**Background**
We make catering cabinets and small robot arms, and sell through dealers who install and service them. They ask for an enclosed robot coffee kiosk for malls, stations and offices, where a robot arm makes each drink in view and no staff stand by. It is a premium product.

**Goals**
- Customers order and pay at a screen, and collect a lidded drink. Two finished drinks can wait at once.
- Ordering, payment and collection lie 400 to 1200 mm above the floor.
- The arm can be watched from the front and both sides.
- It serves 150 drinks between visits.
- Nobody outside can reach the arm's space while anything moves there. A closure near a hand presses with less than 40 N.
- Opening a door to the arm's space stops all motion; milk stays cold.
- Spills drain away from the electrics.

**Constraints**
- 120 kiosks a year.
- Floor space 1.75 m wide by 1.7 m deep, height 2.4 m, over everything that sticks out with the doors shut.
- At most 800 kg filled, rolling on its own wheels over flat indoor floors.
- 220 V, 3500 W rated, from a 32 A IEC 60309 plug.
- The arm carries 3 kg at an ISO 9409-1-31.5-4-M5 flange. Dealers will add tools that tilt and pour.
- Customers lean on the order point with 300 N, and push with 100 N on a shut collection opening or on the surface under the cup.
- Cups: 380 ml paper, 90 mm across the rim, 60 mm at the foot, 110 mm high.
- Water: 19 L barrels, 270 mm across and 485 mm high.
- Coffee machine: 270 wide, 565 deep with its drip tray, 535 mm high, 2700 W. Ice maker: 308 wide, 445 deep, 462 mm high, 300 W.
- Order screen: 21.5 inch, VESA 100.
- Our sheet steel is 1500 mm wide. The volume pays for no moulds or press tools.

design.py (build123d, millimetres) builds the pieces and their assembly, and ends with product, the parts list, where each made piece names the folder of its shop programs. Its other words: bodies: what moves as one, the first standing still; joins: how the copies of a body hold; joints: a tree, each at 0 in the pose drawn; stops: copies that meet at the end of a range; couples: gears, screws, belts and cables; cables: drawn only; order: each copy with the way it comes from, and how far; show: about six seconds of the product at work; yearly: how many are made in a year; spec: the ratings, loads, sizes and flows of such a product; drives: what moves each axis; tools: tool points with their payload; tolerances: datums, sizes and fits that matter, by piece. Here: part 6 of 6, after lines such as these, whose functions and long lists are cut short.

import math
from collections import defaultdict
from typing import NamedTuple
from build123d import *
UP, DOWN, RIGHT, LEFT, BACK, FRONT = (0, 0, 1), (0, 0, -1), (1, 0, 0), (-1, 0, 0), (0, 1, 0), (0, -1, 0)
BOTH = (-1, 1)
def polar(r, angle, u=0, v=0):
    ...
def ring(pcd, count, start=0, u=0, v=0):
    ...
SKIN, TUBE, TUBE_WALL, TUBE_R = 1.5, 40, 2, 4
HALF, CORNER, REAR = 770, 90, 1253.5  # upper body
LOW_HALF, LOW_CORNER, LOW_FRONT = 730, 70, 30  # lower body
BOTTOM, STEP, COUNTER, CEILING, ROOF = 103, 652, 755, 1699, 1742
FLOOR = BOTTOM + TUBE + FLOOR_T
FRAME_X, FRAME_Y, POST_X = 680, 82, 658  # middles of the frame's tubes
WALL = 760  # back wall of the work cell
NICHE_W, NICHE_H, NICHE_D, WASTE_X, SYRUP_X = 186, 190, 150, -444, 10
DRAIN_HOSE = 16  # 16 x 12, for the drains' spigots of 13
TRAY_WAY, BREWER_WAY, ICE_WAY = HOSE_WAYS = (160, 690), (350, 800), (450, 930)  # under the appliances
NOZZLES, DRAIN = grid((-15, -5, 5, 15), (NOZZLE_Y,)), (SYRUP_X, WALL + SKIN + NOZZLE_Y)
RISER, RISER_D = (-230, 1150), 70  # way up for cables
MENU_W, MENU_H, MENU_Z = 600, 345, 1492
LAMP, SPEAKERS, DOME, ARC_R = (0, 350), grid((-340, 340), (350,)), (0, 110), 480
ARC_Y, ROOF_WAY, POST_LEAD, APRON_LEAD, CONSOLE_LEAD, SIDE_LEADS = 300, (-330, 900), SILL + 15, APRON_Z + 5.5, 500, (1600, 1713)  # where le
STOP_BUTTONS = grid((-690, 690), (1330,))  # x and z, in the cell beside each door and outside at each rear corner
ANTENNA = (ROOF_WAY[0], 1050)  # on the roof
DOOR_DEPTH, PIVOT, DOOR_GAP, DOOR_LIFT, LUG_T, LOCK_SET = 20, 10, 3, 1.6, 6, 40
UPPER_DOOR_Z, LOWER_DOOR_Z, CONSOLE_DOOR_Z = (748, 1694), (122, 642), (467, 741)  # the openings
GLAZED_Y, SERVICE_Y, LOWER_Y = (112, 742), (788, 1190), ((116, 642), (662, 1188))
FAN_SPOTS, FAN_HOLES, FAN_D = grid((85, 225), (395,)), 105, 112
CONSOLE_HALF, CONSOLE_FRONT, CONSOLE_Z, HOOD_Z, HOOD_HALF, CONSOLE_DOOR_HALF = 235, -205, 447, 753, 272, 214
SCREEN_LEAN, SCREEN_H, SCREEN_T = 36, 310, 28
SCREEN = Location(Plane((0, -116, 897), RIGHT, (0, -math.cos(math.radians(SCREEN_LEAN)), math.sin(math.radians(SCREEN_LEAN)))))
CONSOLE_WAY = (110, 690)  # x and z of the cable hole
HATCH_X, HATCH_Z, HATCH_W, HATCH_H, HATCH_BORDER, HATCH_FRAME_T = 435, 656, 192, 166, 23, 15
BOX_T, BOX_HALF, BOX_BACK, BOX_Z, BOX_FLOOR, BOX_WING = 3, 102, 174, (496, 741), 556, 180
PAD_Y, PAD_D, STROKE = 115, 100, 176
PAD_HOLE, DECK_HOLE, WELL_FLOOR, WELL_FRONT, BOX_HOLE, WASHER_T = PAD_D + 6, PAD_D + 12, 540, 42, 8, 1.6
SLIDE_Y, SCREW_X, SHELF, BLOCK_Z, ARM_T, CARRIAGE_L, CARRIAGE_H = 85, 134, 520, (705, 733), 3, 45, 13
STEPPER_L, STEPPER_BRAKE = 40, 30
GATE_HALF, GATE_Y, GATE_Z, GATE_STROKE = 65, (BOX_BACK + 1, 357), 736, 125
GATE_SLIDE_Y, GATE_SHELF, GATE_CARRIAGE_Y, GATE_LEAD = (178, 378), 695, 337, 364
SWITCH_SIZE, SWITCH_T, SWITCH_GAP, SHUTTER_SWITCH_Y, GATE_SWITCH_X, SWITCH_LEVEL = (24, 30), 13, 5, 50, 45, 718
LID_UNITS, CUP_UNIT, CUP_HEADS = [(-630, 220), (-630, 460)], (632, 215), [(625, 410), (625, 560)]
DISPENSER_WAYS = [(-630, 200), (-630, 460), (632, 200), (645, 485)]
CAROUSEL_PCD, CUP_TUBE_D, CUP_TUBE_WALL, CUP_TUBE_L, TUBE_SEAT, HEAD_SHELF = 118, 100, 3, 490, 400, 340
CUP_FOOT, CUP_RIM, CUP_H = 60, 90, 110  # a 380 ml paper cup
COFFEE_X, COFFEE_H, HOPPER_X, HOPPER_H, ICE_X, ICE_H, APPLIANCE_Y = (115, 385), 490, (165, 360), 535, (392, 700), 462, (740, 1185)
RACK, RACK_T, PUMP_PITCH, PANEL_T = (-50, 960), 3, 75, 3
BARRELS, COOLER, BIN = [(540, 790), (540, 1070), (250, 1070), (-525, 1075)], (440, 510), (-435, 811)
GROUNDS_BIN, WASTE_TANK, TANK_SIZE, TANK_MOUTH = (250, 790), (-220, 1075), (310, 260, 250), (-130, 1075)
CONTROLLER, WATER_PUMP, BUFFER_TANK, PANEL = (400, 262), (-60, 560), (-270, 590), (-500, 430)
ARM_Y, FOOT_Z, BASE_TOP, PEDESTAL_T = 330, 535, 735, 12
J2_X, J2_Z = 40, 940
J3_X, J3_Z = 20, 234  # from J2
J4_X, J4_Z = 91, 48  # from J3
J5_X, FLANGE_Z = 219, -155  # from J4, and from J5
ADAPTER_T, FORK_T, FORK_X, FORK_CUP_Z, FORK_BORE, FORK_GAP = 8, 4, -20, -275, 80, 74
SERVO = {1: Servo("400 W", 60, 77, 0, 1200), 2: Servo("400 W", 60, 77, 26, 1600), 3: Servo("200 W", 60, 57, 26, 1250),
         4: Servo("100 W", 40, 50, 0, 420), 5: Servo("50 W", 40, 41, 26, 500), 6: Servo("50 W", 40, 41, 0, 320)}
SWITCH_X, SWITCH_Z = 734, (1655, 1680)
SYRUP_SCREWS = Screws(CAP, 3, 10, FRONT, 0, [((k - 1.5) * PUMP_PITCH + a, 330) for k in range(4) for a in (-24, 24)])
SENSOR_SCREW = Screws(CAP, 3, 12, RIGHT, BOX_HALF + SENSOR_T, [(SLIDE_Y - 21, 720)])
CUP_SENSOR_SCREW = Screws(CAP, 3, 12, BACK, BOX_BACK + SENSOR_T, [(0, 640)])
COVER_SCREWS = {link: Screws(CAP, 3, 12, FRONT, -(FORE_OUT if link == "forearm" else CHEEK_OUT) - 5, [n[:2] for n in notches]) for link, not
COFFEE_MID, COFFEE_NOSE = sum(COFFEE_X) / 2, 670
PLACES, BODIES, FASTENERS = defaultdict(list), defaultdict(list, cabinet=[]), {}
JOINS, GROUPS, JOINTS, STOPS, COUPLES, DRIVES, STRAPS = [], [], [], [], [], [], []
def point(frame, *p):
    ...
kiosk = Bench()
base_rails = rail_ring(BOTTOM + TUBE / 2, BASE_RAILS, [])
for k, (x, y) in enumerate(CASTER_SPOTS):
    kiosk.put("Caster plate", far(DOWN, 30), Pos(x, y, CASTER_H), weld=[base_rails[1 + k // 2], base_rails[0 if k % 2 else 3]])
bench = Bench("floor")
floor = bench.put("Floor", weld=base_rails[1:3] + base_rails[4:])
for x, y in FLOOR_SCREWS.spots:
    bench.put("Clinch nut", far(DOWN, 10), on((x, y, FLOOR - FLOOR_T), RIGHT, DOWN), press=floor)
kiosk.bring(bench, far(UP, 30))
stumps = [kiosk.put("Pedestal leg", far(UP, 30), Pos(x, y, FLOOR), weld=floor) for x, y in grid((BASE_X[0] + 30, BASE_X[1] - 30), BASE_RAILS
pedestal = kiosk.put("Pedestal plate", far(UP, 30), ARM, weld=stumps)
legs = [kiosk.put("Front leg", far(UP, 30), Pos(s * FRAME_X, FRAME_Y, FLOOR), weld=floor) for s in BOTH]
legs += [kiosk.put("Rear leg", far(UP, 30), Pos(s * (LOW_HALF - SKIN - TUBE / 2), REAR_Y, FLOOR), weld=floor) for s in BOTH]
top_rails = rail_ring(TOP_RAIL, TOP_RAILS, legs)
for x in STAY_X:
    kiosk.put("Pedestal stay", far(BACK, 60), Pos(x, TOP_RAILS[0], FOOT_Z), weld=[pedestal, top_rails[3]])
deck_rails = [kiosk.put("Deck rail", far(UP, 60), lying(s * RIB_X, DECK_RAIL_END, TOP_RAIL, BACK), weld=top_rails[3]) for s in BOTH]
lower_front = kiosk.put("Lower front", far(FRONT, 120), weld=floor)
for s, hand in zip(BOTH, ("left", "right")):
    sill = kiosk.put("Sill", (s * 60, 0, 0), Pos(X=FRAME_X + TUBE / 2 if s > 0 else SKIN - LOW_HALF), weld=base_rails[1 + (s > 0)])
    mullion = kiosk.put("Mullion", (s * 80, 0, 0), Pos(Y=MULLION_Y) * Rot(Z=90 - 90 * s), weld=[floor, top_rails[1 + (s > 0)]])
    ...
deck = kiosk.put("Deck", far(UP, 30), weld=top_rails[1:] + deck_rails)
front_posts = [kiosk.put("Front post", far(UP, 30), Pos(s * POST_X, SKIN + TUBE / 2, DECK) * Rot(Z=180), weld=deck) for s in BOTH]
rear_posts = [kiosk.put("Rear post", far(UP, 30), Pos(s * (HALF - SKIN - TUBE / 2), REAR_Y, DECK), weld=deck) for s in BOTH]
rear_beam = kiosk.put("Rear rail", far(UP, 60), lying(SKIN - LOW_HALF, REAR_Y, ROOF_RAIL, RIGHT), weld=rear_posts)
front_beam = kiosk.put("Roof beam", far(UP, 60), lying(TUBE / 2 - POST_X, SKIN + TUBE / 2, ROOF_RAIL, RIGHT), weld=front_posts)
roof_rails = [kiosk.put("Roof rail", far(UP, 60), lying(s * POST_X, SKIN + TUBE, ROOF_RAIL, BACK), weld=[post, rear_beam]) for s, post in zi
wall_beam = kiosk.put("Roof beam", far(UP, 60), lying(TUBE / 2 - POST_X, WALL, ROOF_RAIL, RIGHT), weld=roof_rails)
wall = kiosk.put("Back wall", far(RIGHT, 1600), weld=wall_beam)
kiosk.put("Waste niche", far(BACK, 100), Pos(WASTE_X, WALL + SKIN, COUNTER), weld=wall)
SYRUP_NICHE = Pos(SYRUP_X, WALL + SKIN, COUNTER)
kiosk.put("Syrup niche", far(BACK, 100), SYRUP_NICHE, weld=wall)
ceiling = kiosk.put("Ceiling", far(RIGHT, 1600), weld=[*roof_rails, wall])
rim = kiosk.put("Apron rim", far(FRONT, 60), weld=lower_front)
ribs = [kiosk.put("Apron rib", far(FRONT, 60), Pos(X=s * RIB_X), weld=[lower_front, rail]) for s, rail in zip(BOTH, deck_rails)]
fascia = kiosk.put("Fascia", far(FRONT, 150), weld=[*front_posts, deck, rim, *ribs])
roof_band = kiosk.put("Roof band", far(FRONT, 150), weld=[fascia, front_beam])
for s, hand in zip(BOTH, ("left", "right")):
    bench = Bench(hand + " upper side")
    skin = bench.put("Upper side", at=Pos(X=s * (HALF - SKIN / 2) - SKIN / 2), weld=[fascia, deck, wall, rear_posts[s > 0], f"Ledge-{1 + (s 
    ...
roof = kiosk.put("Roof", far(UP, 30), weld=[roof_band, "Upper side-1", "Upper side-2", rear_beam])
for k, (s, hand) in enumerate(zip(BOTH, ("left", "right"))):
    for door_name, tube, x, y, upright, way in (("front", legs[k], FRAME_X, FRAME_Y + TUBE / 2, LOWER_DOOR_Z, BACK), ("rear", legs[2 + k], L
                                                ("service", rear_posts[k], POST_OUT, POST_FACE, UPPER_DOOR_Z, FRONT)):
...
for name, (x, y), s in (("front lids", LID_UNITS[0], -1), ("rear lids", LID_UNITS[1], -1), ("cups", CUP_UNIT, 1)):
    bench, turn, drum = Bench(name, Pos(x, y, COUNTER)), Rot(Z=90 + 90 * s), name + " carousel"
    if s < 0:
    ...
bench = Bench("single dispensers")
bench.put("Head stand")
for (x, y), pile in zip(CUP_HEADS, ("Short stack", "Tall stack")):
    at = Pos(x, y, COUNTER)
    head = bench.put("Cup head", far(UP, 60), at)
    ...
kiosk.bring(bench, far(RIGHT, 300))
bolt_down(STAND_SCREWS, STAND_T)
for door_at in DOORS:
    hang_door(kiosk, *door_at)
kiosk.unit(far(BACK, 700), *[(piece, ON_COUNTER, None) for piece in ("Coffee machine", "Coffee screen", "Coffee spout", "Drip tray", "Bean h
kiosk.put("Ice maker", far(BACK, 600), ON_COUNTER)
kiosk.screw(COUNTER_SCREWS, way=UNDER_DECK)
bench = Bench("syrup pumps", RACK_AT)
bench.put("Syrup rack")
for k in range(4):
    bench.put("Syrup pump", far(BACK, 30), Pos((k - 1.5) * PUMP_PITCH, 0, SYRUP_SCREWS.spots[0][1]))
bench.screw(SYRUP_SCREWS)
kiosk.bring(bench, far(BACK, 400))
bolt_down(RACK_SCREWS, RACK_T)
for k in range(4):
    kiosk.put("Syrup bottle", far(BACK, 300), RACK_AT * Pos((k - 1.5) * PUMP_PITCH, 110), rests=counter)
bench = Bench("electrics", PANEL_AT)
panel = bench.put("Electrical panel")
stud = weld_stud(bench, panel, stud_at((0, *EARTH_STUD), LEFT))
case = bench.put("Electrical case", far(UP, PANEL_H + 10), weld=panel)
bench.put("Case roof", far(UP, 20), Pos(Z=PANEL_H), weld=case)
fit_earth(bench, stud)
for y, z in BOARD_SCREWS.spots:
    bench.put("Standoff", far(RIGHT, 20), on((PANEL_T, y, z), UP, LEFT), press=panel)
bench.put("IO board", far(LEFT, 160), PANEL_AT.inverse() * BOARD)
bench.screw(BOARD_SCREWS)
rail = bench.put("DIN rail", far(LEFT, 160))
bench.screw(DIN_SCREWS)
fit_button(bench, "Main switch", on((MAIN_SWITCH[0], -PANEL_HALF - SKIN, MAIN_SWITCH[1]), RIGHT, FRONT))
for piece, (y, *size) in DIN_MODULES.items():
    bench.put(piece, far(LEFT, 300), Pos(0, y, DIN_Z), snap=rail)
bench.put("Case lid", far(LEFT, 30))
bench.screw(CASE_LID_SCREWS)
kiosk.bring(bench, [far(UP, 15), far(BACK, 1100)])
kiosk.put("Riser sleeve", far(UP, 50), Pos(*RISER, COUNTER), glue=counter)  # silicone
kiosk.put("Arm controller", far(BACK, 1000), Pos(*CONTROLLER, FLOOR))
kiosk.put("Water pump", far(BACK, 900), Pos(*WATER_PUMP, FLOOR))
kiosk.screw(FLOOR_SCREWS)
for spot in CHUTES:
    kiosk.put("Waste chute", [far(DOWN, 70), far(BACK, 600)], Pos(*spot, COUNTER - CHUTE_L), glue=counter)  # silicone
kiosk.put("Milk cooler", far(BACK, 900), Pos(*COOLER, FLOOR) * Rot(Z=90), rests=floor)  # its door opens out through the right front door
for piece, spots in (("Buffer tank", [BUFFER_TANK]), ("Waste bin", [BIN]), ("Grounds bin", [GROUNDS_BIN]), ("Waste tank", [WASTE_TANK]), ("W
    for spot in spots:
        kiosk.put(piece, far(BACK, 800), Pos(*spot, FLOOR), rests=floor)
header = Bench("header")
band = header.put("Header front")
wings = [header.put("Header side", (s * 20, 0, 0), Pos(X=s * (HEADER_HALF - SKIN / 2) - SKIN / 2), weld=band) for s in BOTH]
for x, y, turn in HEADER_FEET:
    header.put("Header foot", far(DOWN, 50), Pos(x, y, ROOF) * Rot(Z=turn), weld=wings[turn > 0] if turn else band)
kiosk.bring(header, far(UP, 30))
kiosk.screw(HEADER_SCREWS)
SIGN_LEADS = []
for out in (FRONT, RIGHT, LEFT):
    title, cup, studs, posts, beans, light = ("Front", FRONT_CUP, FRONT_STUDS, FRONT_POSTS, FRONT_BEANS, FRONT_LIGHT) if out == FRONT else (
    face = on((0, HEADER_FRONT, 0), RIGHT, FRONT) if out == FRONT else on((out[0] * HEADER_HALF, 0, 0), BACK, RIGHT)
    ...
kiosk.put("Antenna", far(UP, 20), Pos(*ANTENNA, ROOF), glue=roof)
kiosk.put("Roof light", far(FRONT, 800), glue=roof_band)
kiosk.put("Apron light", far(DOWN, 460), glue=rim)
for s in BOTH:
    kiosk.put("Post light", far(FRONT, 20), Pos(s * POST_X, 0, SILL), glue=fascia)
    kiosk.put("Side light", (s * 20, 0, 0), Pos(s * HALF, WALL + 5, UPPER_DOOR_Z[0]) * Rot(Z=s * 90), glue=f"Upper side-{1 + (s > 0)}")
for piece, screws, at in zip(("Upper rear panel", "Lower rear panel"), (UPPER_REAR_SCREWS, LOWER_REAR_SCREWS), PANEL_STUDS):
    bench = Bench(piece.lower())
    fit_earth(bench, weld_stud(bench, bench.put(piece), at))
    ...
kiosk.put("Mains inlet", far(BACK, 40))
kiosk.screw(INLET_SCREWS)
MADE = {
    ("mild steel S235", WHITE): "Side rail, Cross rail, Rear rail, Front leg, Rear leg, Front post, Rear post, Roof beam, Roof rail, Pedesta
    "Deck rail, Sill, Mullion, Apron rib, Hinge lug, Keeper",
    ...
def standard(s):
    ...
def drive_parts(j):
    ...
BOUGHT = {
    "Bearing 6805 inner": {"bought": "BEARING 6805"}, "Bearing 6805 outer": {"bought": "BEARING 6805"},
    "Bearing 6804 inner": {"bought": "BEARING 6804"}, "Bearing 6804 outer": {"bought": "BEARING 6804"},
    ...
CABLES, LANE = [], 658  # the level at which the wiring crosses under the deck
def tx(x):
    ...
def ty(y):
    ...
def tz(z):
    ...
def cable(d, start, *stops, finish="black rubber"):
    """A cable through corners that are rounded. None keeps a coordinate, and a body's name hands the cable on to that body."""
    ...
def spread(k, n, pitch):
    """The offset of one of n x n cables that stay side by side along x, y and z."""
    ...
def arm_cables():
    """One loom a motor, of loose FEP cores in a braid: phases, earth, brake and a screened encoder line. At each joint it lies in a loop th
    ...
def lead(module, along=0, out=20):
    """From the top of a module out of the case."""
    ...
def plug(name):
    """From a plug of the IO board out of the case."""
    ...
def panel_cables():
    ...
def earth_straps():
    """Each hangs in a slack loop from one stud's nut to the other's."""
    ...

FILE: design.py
def hatch_cables():
    for s, hand in zip(BOTH, ("left", "right")):
        x = s * HATCH_X
        for k, (name, side) in enumerate((("lift", 1), ("shutter", -1))):
            cable(4.5, *plug(f"{hand} {name}"), tz(LANE - 20 + 5 * k + 2.5 * s), ty(215 + 10 * k + 3 * s), tx(x + side * SCREW_X), ty(165), tz(SHELF - 25), ty(SLIDE_Y + 21))
            lane = [tz(LANE + 5 * k + 2.5 * s), ty(240 + 10 * k + 3 * s), tx(x + side * 165), ty(165)]
            cable(3, *plug(f"{hand} {name} home"), *lane, tz(SHELF + 20), ty(SLIDE_Y - side * 21), tx(x + side * (BOX_HALF + 4)), tz(SENSOR_SCREW.spots[0][1] - 18))
        cable(3, *plug(hand + " cup"), tz(LANE + 14 + 2 * s), ty(BOX_BACK + 4), tx(x), tz(CUP_SENSOR_SCREW.spots[0][1] + 5))
        switch = SWITCH_LEVEL - SWITCH_SIZE[1] / 2
        cable(3, *lead("Safety relay", -14 + 2 * s, 30), tz(LANE - 6 + 2 * s), ty(200), tx(x - SCREW_X - 12), ty(175), tz(SHELF - ARM_T - STEPPER_L - STEPPER_BRAKE / 2), ty(SLIDE_Y + 21))
        cable(4, *lead("Safety relay", -8 + 2 * s, 45), tz(LANE + 10 + 2 * s), ty(205), tx(x - 180), ty(175), tz(SHELF - 15), ty(SHUTTER_SWITCH_Y), tx(x - BOX_HALF - SWITCH_T / 2), tz(switch))
        cable(4, *lead("Safety relay", 10 + 2 * s, 60), tz(LANE + 18 + 2 * s), ty(255), (x + GATE_SWITCH_X, 215, None), ty(BOX_BACK + SWITCH_T / 2), tz(switch))
        cable(5, *lead("Drive contactor", 16 + 3 * s, 30), tz(LANE + 4 * s), tx(x), ty(GATE_LEAD), tz(GATE_SHELF))


def front_cables():
    for s in BOTH:
        cable(3, *lead("Fuse block", 3 * s, 30), tz(LANE + 20), tx(s * 625), ty(SKIN + TUBE / 2), tx(s * POST_X), tz(POST_LEAD), ty(0))
    cable(3, *lead("Fuse block", 8, 30), tz(LANE + 20), tx(RISER[0]), ty(150), tz(APRON_LEAD), ty(LOW_FRONT - 1))
    for k, (x, y) in enumerate(DISPENSER_WAYS[:3]):
        cable(5, *lead("Drive contactor", 8 * k - 8, 50), tz(LANE + 6 * k), *[tx(x)] * (x > 0), (x, y, None), tz(COUNTER))
    bus = [(x, y + 4.5) for x, y in (DISPENSER_WAYS[k] for k in (1, 0, 2))]
    cable(3, *plug("stations"), tz(LANE + 12), ty(bus[0][1]), tx(bus[0][0] + 2), tz(COUNTER))
    for (x0, y0), (x1, y1) in zip(bus, bus[1:]):
        cable(3, (x0 - 2, y0, COUNTER), tz(LANE + 24), (x1 + 2, y1, None), tz(COUNTER))
    x, y = DISPENSER_WAYS[3]
    for s, (u, v) in zip(BOTH, CUP_HEADS):
        cable(4, (bus[2][0] + 4 * s, bus[2][1] - 7, COUNTER), tz(LANE - 8), (x, y + 2.5 * s, None), tz(COUNTER + 35), tx(u + 75), tz(COUNTER + HEAD_SHELF - 20), ty(v), tx(u - 75))
    x, z = CONSOLE_WAY
    computer_top = CONSOLE_Z + SKIN + 55
    sources = ((6, lead("Fuse block", -16, 70)), (5, lead("Router", -6)), (4, plug("bus")), (5, [(CONTROLLER[0] - 170, 300, FLOOR + 300)]))
    for k, (d, source) in enumerate(sources):
        a, b, c = spread(k, 2, 8)
        cable(d, *source, tz(LANE - 16 + c), ty(195 + b), tx(x + a), ty(140), (None, 80, z + c), ty(-70 + b), tx(34 + a / 2), tz(computer_top))
    cable(4, (40, -100, CONSOLE_Z + 30), tx(90))
    behind, socket = (point(SCREEN, x, -60, -SCREEN_T - depth) for depth in (45, -SKIN))
    cable(6, (34, -120, computer_top), tz(z - 50), tx(x), (None, *behind[1:]), socket)
    cable(4, (x + 10, -120, CONSOLE_Z + 110), tz(z - 50), (None, *behind[1:]), (None, *socket[1:]))
    for s in BOTH:
        cable(3, (-50 + 90 * s, -140, CONSOLE_Z + 12), tx(-50 + 115 * s), ty(-175), tx(s * (CONSOLE_HALF - 45)), tz(CONSOLE_LEAD), tx(s * (CONSOLE_HALF - 10)), ty(CONSOLE_FRONT))


def riser(k, z):
    """Along the lane to the riser, and up through the counter to the level z."""
    a, b, c = spread(k, 5, 9)
    return [tz(LANE + c), tx(RISER[0] + a), ty(RISER[1] + b), tz(z)]


def upper_cables():
    behind, loft = APPLIANCE_Y[1] + 35, CEILING + 21
    cable(9, *lead("Mains terminals", -24, 27), *riser(12, 820), tx(COFFEE_X[0]))
    cable(7, *lead("Mains terminals", -14), *riser(22, 860), ty(behind), tx(sum(ICE_X) / 2), ty(APPLIANCE_Y[1]))
    cable(3, *plug("stations"), *riser(24, 1030), tx(COFFEE_X[0]))
    cable(3, (COFFEE_MID, APPLIANCE_Y[1], 1030), ty(behind), tx(sum(ICE_X) / 2), ty(APPLIANCE_Y[1]))
    cable(6, *lead("Mains terminals", -14, 10), *riser(3, MENU_Z - 5), tx(0), ty(WALL))
    cable(6, (34, -45, CONSOLE_Z + SKIN + 55), tz(CONSOLE_WAY[1] - 13), tx(CONSOLE_WAY[0]), ty(235), tx(RISER[0] + 9), ty(RISER[1] - 9), tz(MENU_Z + 5), tx(0), ty(WALL))
    for k in range(4):
        x, z = RACK[0] + (k - 1.5) * PUMP_PITCH, COUNTER + SYRUP_SCREWS.spots[0][1]
        cable(3, *plug(f"syrup {k + 1}"), *riser(4 + 5 * k, z), tx(x), ty(RACK[1] + RACK_T + 66))
        cable(6, (x, RACK[1] + 110, COUNTER + 260), tz(z - 42), ty(RACK[1] + 18), tz(z - 19), finish="white plastic")
        cable(6, (x, RACK[1] + 18, z + 19), tz(z + 60 + 7 * k), (DRAIN[0] + NOZZLES[k][0], DRAIN[1], None), tz(COUNTER + NICHE_H + 11), finish="white plastic")
    hinge, fans = SERVICE_Y[1] - DOOR_GAP - PIVOT, sum(UPPER_DOOR_Z) / 2 + FAN_SPOTS[0][1]
    for k, (u, v) in enumerate(FAN_SPOTS):
        cable(3, *lead("Fuse block", 26, 20 + 5 * k), *riser(20, 1150 + 5 * k), tx(22 + 3 * k - HALF), "left service door", tz(fans - 110 - 5 * k), ty(hinge - u), tz(fans - 59.5))
    for s, k in zip(BOTH, (0, 1)):
        cable(4, *lead("Safety relay", 5 * s), *riser(k, sum(SWITCH_Z) / 2), ty(WALL + 60), tx(s * SWITCH_X), ty(WALL))
        x, z = STOP_BUTTONS[k]
        cable(4, *lead("Safety relay", 18 + 2 * s), *riser((13, 17)[k], z), ty(WALL + 250), tx(x), ty(WALL + 42))
        cable(4, (x + 5 * s, WALL + 42, z), ty(REAR + SKIN - 42))
        cable(3, *lead("Fuse block", 14 + 3 * s, 20), *riser(k + 5, SIDE_LEADS[0]), ty(WALL + 190), tx(s * 700), ty(WALL + 5), tx(s * HALF))
    cable(3, *lead("Fuse block", 4, 20), *riser(10, CEILING - 40), ty(WALL + 90), tx(-720), ty(WALL + 5), tz(SIDE_LEADS[1]), tx(-HALF))
    cable(4, *lead("Fuse block", -2, 20), *riser(2, loft + 4), ty(LAMP[1] + 200), tx(LAMP[0]), ty(LAMP[1] + 119.8))
    cable(4, *lead("Router", 6, 30), *riser(7, loft - 4), ty(DOME[1]), tx(DOME[0] - 29.8))
    for s, (x, y) in zip(BOTH, SPEAKERS):
        cable(3, (8 * s, WALL, MENU_Z), ty(WALL + 80), tx(RISER[0] + 5 * s), tz(loft), ty(y + 150), tx(x), ty(y + 38))
        cable(3, (s * 85, LAMP[1] - 85, loft - 8), tx(s * (ARC_R - 11)), ty(ARC_Y), tz(CEILING))
    cable(3, *lead("Router", 0, 40), *riser(8, ROOF - 50), tx(ROOF_WAY[0]), ty(ROOF_WAY[1] + 4), tz(ROOF + 8), ty(ANTENNA[1] - 39))
    for k, (near, lit) in enumerate(SIGN_LEADS):
        a, b, c = spread(k, 3, 4)
        cable(3, *lead("Fuse block", 4 * k - 10, 80), *riser((11, 15, 16, 21, 23, 18)[k], ROOF - 70 + c), tx(ROOF_WAY[0] + a), ty(ROOF_WAY[1] + b), tz(ROOF + 12 + c), tx(near[0]), ty(near[1]), tz(near[2]), lit)


def hoses():
    """Barrels, pump, buffer tank, appliances; milk to the coffee machine. They stay out of the cables' riser."""
    neck, head, water = FLOOR + 485, (WATER_PUMP[0], WATER_PUMP[1] + 70, FLOOR + 85), {"finish": "#bcd8f0 plastic"}
    for a, b in ((0, 1), (1, 2), (3, 2)):
        cable(8, (BARRELS[a][0] - 10, BARRELS[a][1], neck), tz(LANE + 26), (BARRELS[b][0] + (10 if a < 3 else -10), BARRELS[b][1] + 10, None), tz(neck), **water)
    cable(8, (BARRELS[2][0], BARRELS[2][1] - 12, neck), tz(LANE + 6), ty(980), tx(head[0] + 15), ty(head[1]), tz(head[2]), **water)
    cable(8, (head[0] - 15, *head[1:]), tz(FLOOR + 360), (BUFFER_TANK[0] + 12, BUFFER_TANK[1] + 12, None), tz(FLOOR + 280), **water)
    cable(8, (BUFFER_TANK[0], BUFFER_TANK[1] - 14, FLOOR + 280), tz(LANE - 28), tx(BREWER_WAY[0] + 7), ty(BREWER_WAY[1]), tz(COUNTER), **water)
    cable(8, (BUFFER_TANK[0] - 6, BUFFER_TANK[1] + 14, FLOOR + 280), tz(LANE - 28), tx(400), (None, 680, LANE), ty(ICE_WAY[1] - 40), (ICE_WAY[0] + 10, ICE_WAY[1], None), tz(COUNTER), **water)
    cable(6, (BREWER_WAY[0] - 7, COOLER[1] + 110, FLOOR + 420), tz(LANE - 8), ty(BREWER_WAY[1]), tz(COUNTER), finish="white plastic")


def drains():
    """Five hoses, which fall all the way, hang in the waste tank's mouth: from both hatches, the syrup niche, the drip tray and the ice maker."""
    well, mouth = WELL_FLOOR - 40, FLOOR + TANK_SIZE[2]
    ways = ([(-HATCH_X, PAD_Y, well), tz(well - 50), (-165, PAD_Y + 20, well - 53), (None, 800, well - 61)],
            [(*DRAIN, COUNTER - 40), tz(LANE - 38), (-110, 900, 560)],
            [(*TRAY_WAY, COUNTER), tz(LANE - 10), (-80, 720, 580)],
            [(ICE_WAY[0] - 6, ICE_WAY[1], COUNTER), tz(LANE + 8), (80, None, LANE - 18)],
            [(HATCH_X, PAD_Y, well), tz(well - 50), (100, PAD_Y + 20, well - 53.5), (None, 760, well - 60)])
    for way, spot, level in zip(ways, ring(55, 5, 198, *TANK_MOUTH), (mouth + 40, 520, 520, 560, mouth + 40)):
        cable(DRAIN_HOSE, *way, (*spot, level), tz(mouth - 20), finish="grey plastic")


for wire_up in (arm_cables, panel_cables, earth_straps, hatch_cables, front_cables, upper_cables, hoses, drains):
    wire_up()


# ======================================================================== A drink


def carry(x, y, z, turn):
    """The joints that hold the fork level, with its cup at x, y, z and its tines toward turn."""
    u, v = polar(FORK_CUP_Z, turn, x, y - ARM_Y)
    r, h = math.hypot(u, v) - J2_X, z - FORK_X - J2_Z
    upper, fore, span = math.hypot(J3_X, J3_Z), math.hypot(J4_X + J5_X, J4_Z), math.hypot(r, h)
    rise = math.atan2(h, r) + math.acos((upper**2 + span**2 - fore**2) / (2 * upper * span))
    j1, j2 = math.atan2(v, u), math.atan2(J3_Z, J3_X) - rise
    dip = math.atan2(J4_Z, J4_X + J5_X) - math.atan2(h - upper * math.sin(rise), r - upper * math.cos(rise))
    aside = math.radians(turn) - j1
    bend = math.acos(math.cos(aside) * math.cos(dip))
    j4 = math.atan2(-math.sin(aside), math.cos(aside) * math.sin(dip))
    j6 = math.atan2(-math.sin(j4) * math.cos(dip), math.cos(j4) * math.cos(dip) * math.cos(bend) + math.sin(dip) * math.sin(bend))
    return {f"J{k}": round(math.degrees(angle), 1) for k, angle in enumerate((j1, j2, dip - j2, j4, -bend - math.pi / 2, j6), 1)}


IN_FORK = CUP_H * (FORK_BORE - CUP_FOOT) / (CUP_RIM - CUP_FOOT) - FORK_T  # how far a cup's foot hangs below the tines
CLEAR_OF_CUP, READY = 35, (585, ARM_Y, 910, 0)  # the height at which the tines pass a standing cup, and a free spot between the stations
SHOW = [{"move": carry(CUP_UNIT[0] - CAROUSEL_PCD / 2, CUP_UNIT[1], 925, 0), "seconds": 1},
        {"move": carry(COFFEE_MID, COFFEE_NOSE + 16, COUNTER + 100 + IN_FORK, 118), "seconds": 1.1},
        {"light": True, "seconds": 0.4},
        {"move": carry(*READY), "seconds": 0.7},
        {"move": carry(HATCH_X, PAD_Y, COUNTER + IN_FORK + 5, -64), "seconds": 0.6},
        {"move": carry(HATCH_X, PAD_Y, COUNTER + CLEAR_OF_CUP, -64), "seconds": 0.2},
        {"move": carry(*polar(-75, -64, HATCH_X, PAD_Y), COUNTER + CLEAR_OF_CUP, -64), "seconds": 0.3},
        {"move": {**carry(*READY), "right lift": STROKE, "cups carousel": 60}, "seconds": 2.2},
        {"move": {**{f"J{j}": 0 for j in SERVO}, "right gate": GATE_STROKE, "cups carousel": 90}, "seconds": 1.3},
        {"move": {"right shutter": STROKE, "cups carousel": 120}, "seconds": 2.2}]


product = {
    "name": "Robot coffee kiosk",
    "yearly": 120,
    "pieces": {**{name: {"folder": name.lower().replace(" ", "_"), "material": material, "finish": finish} for (material, finish), names in MADE.items() for name in names.split(", ")},
               **BOUGHT, **{name: standard(s) for name, s in FASTENERS.items()}, **{name: part for j in SERVO for name, part in drive_parts(j).items()}},
    "bodies": BODIES,
    "joins": JOINS,
    "joints": JOINTS,
    "stops": STOPS,
    "couples": COUPLES,
    "drives": DRIVES,
    "tools": [{"on": "Tool flange-1", "at": point(WRIST, 0, 0, FLANGE_Z), "payload_kg": 3}],

    # 220 V, 32 A: inlet > main switch > leakage breaker > fused terminals, on 3 x 4 mm2; the appliances start in turn,
    #   and the coffee machine heats only while the arm and the ice maker rest.
    #   Earth goes to a stud on the panel and one on the welded shell, and on by straps to six doors and both rear panels.
    #   The trunk's earth goes to the arm's base, and a core of each loom on to its motor's frame, which is screwed to a bare face of its link.
    #   From the terminals, a lead each: milk cooler 0.4 A, menu display 0.2 A, power supply 2.4 A, the arm controller's logic 0.3 A,
    #   and, through a pole of the contactor each, its drives 5.2 A, coffee machine 12.3 A and ice maker 1.4 A.
    #   The live wires of these two machines run from their fuses to the contactor and back to the terminals.
    # Arm: the controller's six servo drives > 14 mm trunk > keyed socket in the base > one loom a joint, with its phases, earth, its encoder (5 V)
    #   and, on J2, J3 and J5, its brake (24 V, 0.3 A). Peak currents: J1 and J2 8.4 A, J3 4.8 A (0.5 mm2, 1.3 across); J4 2.7 A, J5 and J6 1.8 A (0.25 mm2, 1.05 across).
    #   With the encoder line (2.6 across) the cores fill 55 to 70% of a loom. They are threaded bare, and their crimped contacts are pushed into the plugs afterwards.
    #   The socket's poles: 24 for phases (two to each of J1 and J2, 10 A), 3 for earth, 6 for brakes, 12 for encoder data, 4 for their 5 V and 1 for the screens.
    # 24 V, 20 A, from the power supply through the fuse block, a lead each: console 2.3 A (computer, touch monitor, payment unit, its two strips),
    #   lamp, signs and strips 5 A, three fans 0.5 A, router and camera 0.3 A, safety relay with its coils and both shutter brakes 0.8 A,
    #   and through the drive contactor five dispensers 3.6 A, two gates 1 A, and the IO board, fused 6.3 A.
    # IO board, a keyed plug each: four A4988 drivers > lift steppers, set to 1 A, and shutter steppers, set to 0.3 A so that they stall under 30 N;
    #   five MOSFETs > water pump 1.5 A and syrup pumps 0.2 A;
    #   eight inputs < four home sensors, two cup sensors, the buffer tank's two switches, with the waste tank's float in line with the low one; its own 5 V, 0.5 A for the logic.
    # Signals: RS-485 from the computer > IO board > dispensers, gates (in their supply leads), coffee machine and ice maker; Ethernet > arm controller and router > roof antenna;
    #   video > menu display, whose amplifier feeds the speakers. A drink is paid by the code on the screen, or by a card at the reader beside it.
    # Stop: four buttons, both work-cell door switches, and each hatch's gate and shutter switches > two channels each of the safety relay.
    #   It drops both contactors at a button, an open door, or a hatch with neither its gate nor its shutter shut. Then all seventeen drives, the pumps, the coffee machine and the ice maker are dead,
    #   and the brakes fall in. The cooler stays on.
    # A pickup: the pad goes down, the gate shuts over it, and only then the safety relay lifts the shutter's brake, which otherwise holds it against 250 N.
    #   The gate opens and the pad rises once the shutter's switch is made again.
    # Leads and hoses are tied to the frame's rails and end in plugs, eyelets or clips, which are left out
    "cables": CABLES,
    # The fork is screwed to its adapter, both dowel holes are reamed through the two, and they stay a pair.
    "tolerances": {"together": [["Fork adapter", "Cup fork"]]},
    "order": GROUPS + kiosk.steps,
    "show": SHOW,
    "spec": {"size": [1500, 1515, 2185], "grams": 700000, "volts": 220, "watts": 3500, "mates": [["Tool flange-1", "PCD 31.5"], ["Screen tray-1", "VESA 100"]],
             "loads": [{"on": "Cup pad-1", "newtons": 100, "way": DOWN}, {"on": "Shutter-1", "newtons": 100, "way": BACK}, {"on": "Console box-1", "newtons": 300, "way": DOWN},
                       {"on": "Gate-1", "newtons": 100, "way": UP}, {"on": "Keeper-1", "newtons": 100, "way": LEFT}],
             "flows": [{"of": "syrup", "bar": 1, "in": point(SYRUP_NICHE, *NOZZLES[0], NICHE_H + 9), "out": point(SYRUP_NICHE, *NOZZLES[0], NICHE_H - 18), "bore": 2},
                       {"of": "water", "bar": 0, "in": (*DRAIN, COUNTER - 5), "out": (*DRAIN, COUNTER - 38), "bore": 9},
                       {"of": "water", "bar": 0, "in": (HATCH_X, PAD_Y, WELL_FLOOR - 5), "out": (HATCH_X, PAD_Y, WELL_FLOOR - 38), "bore": 9}]},
}
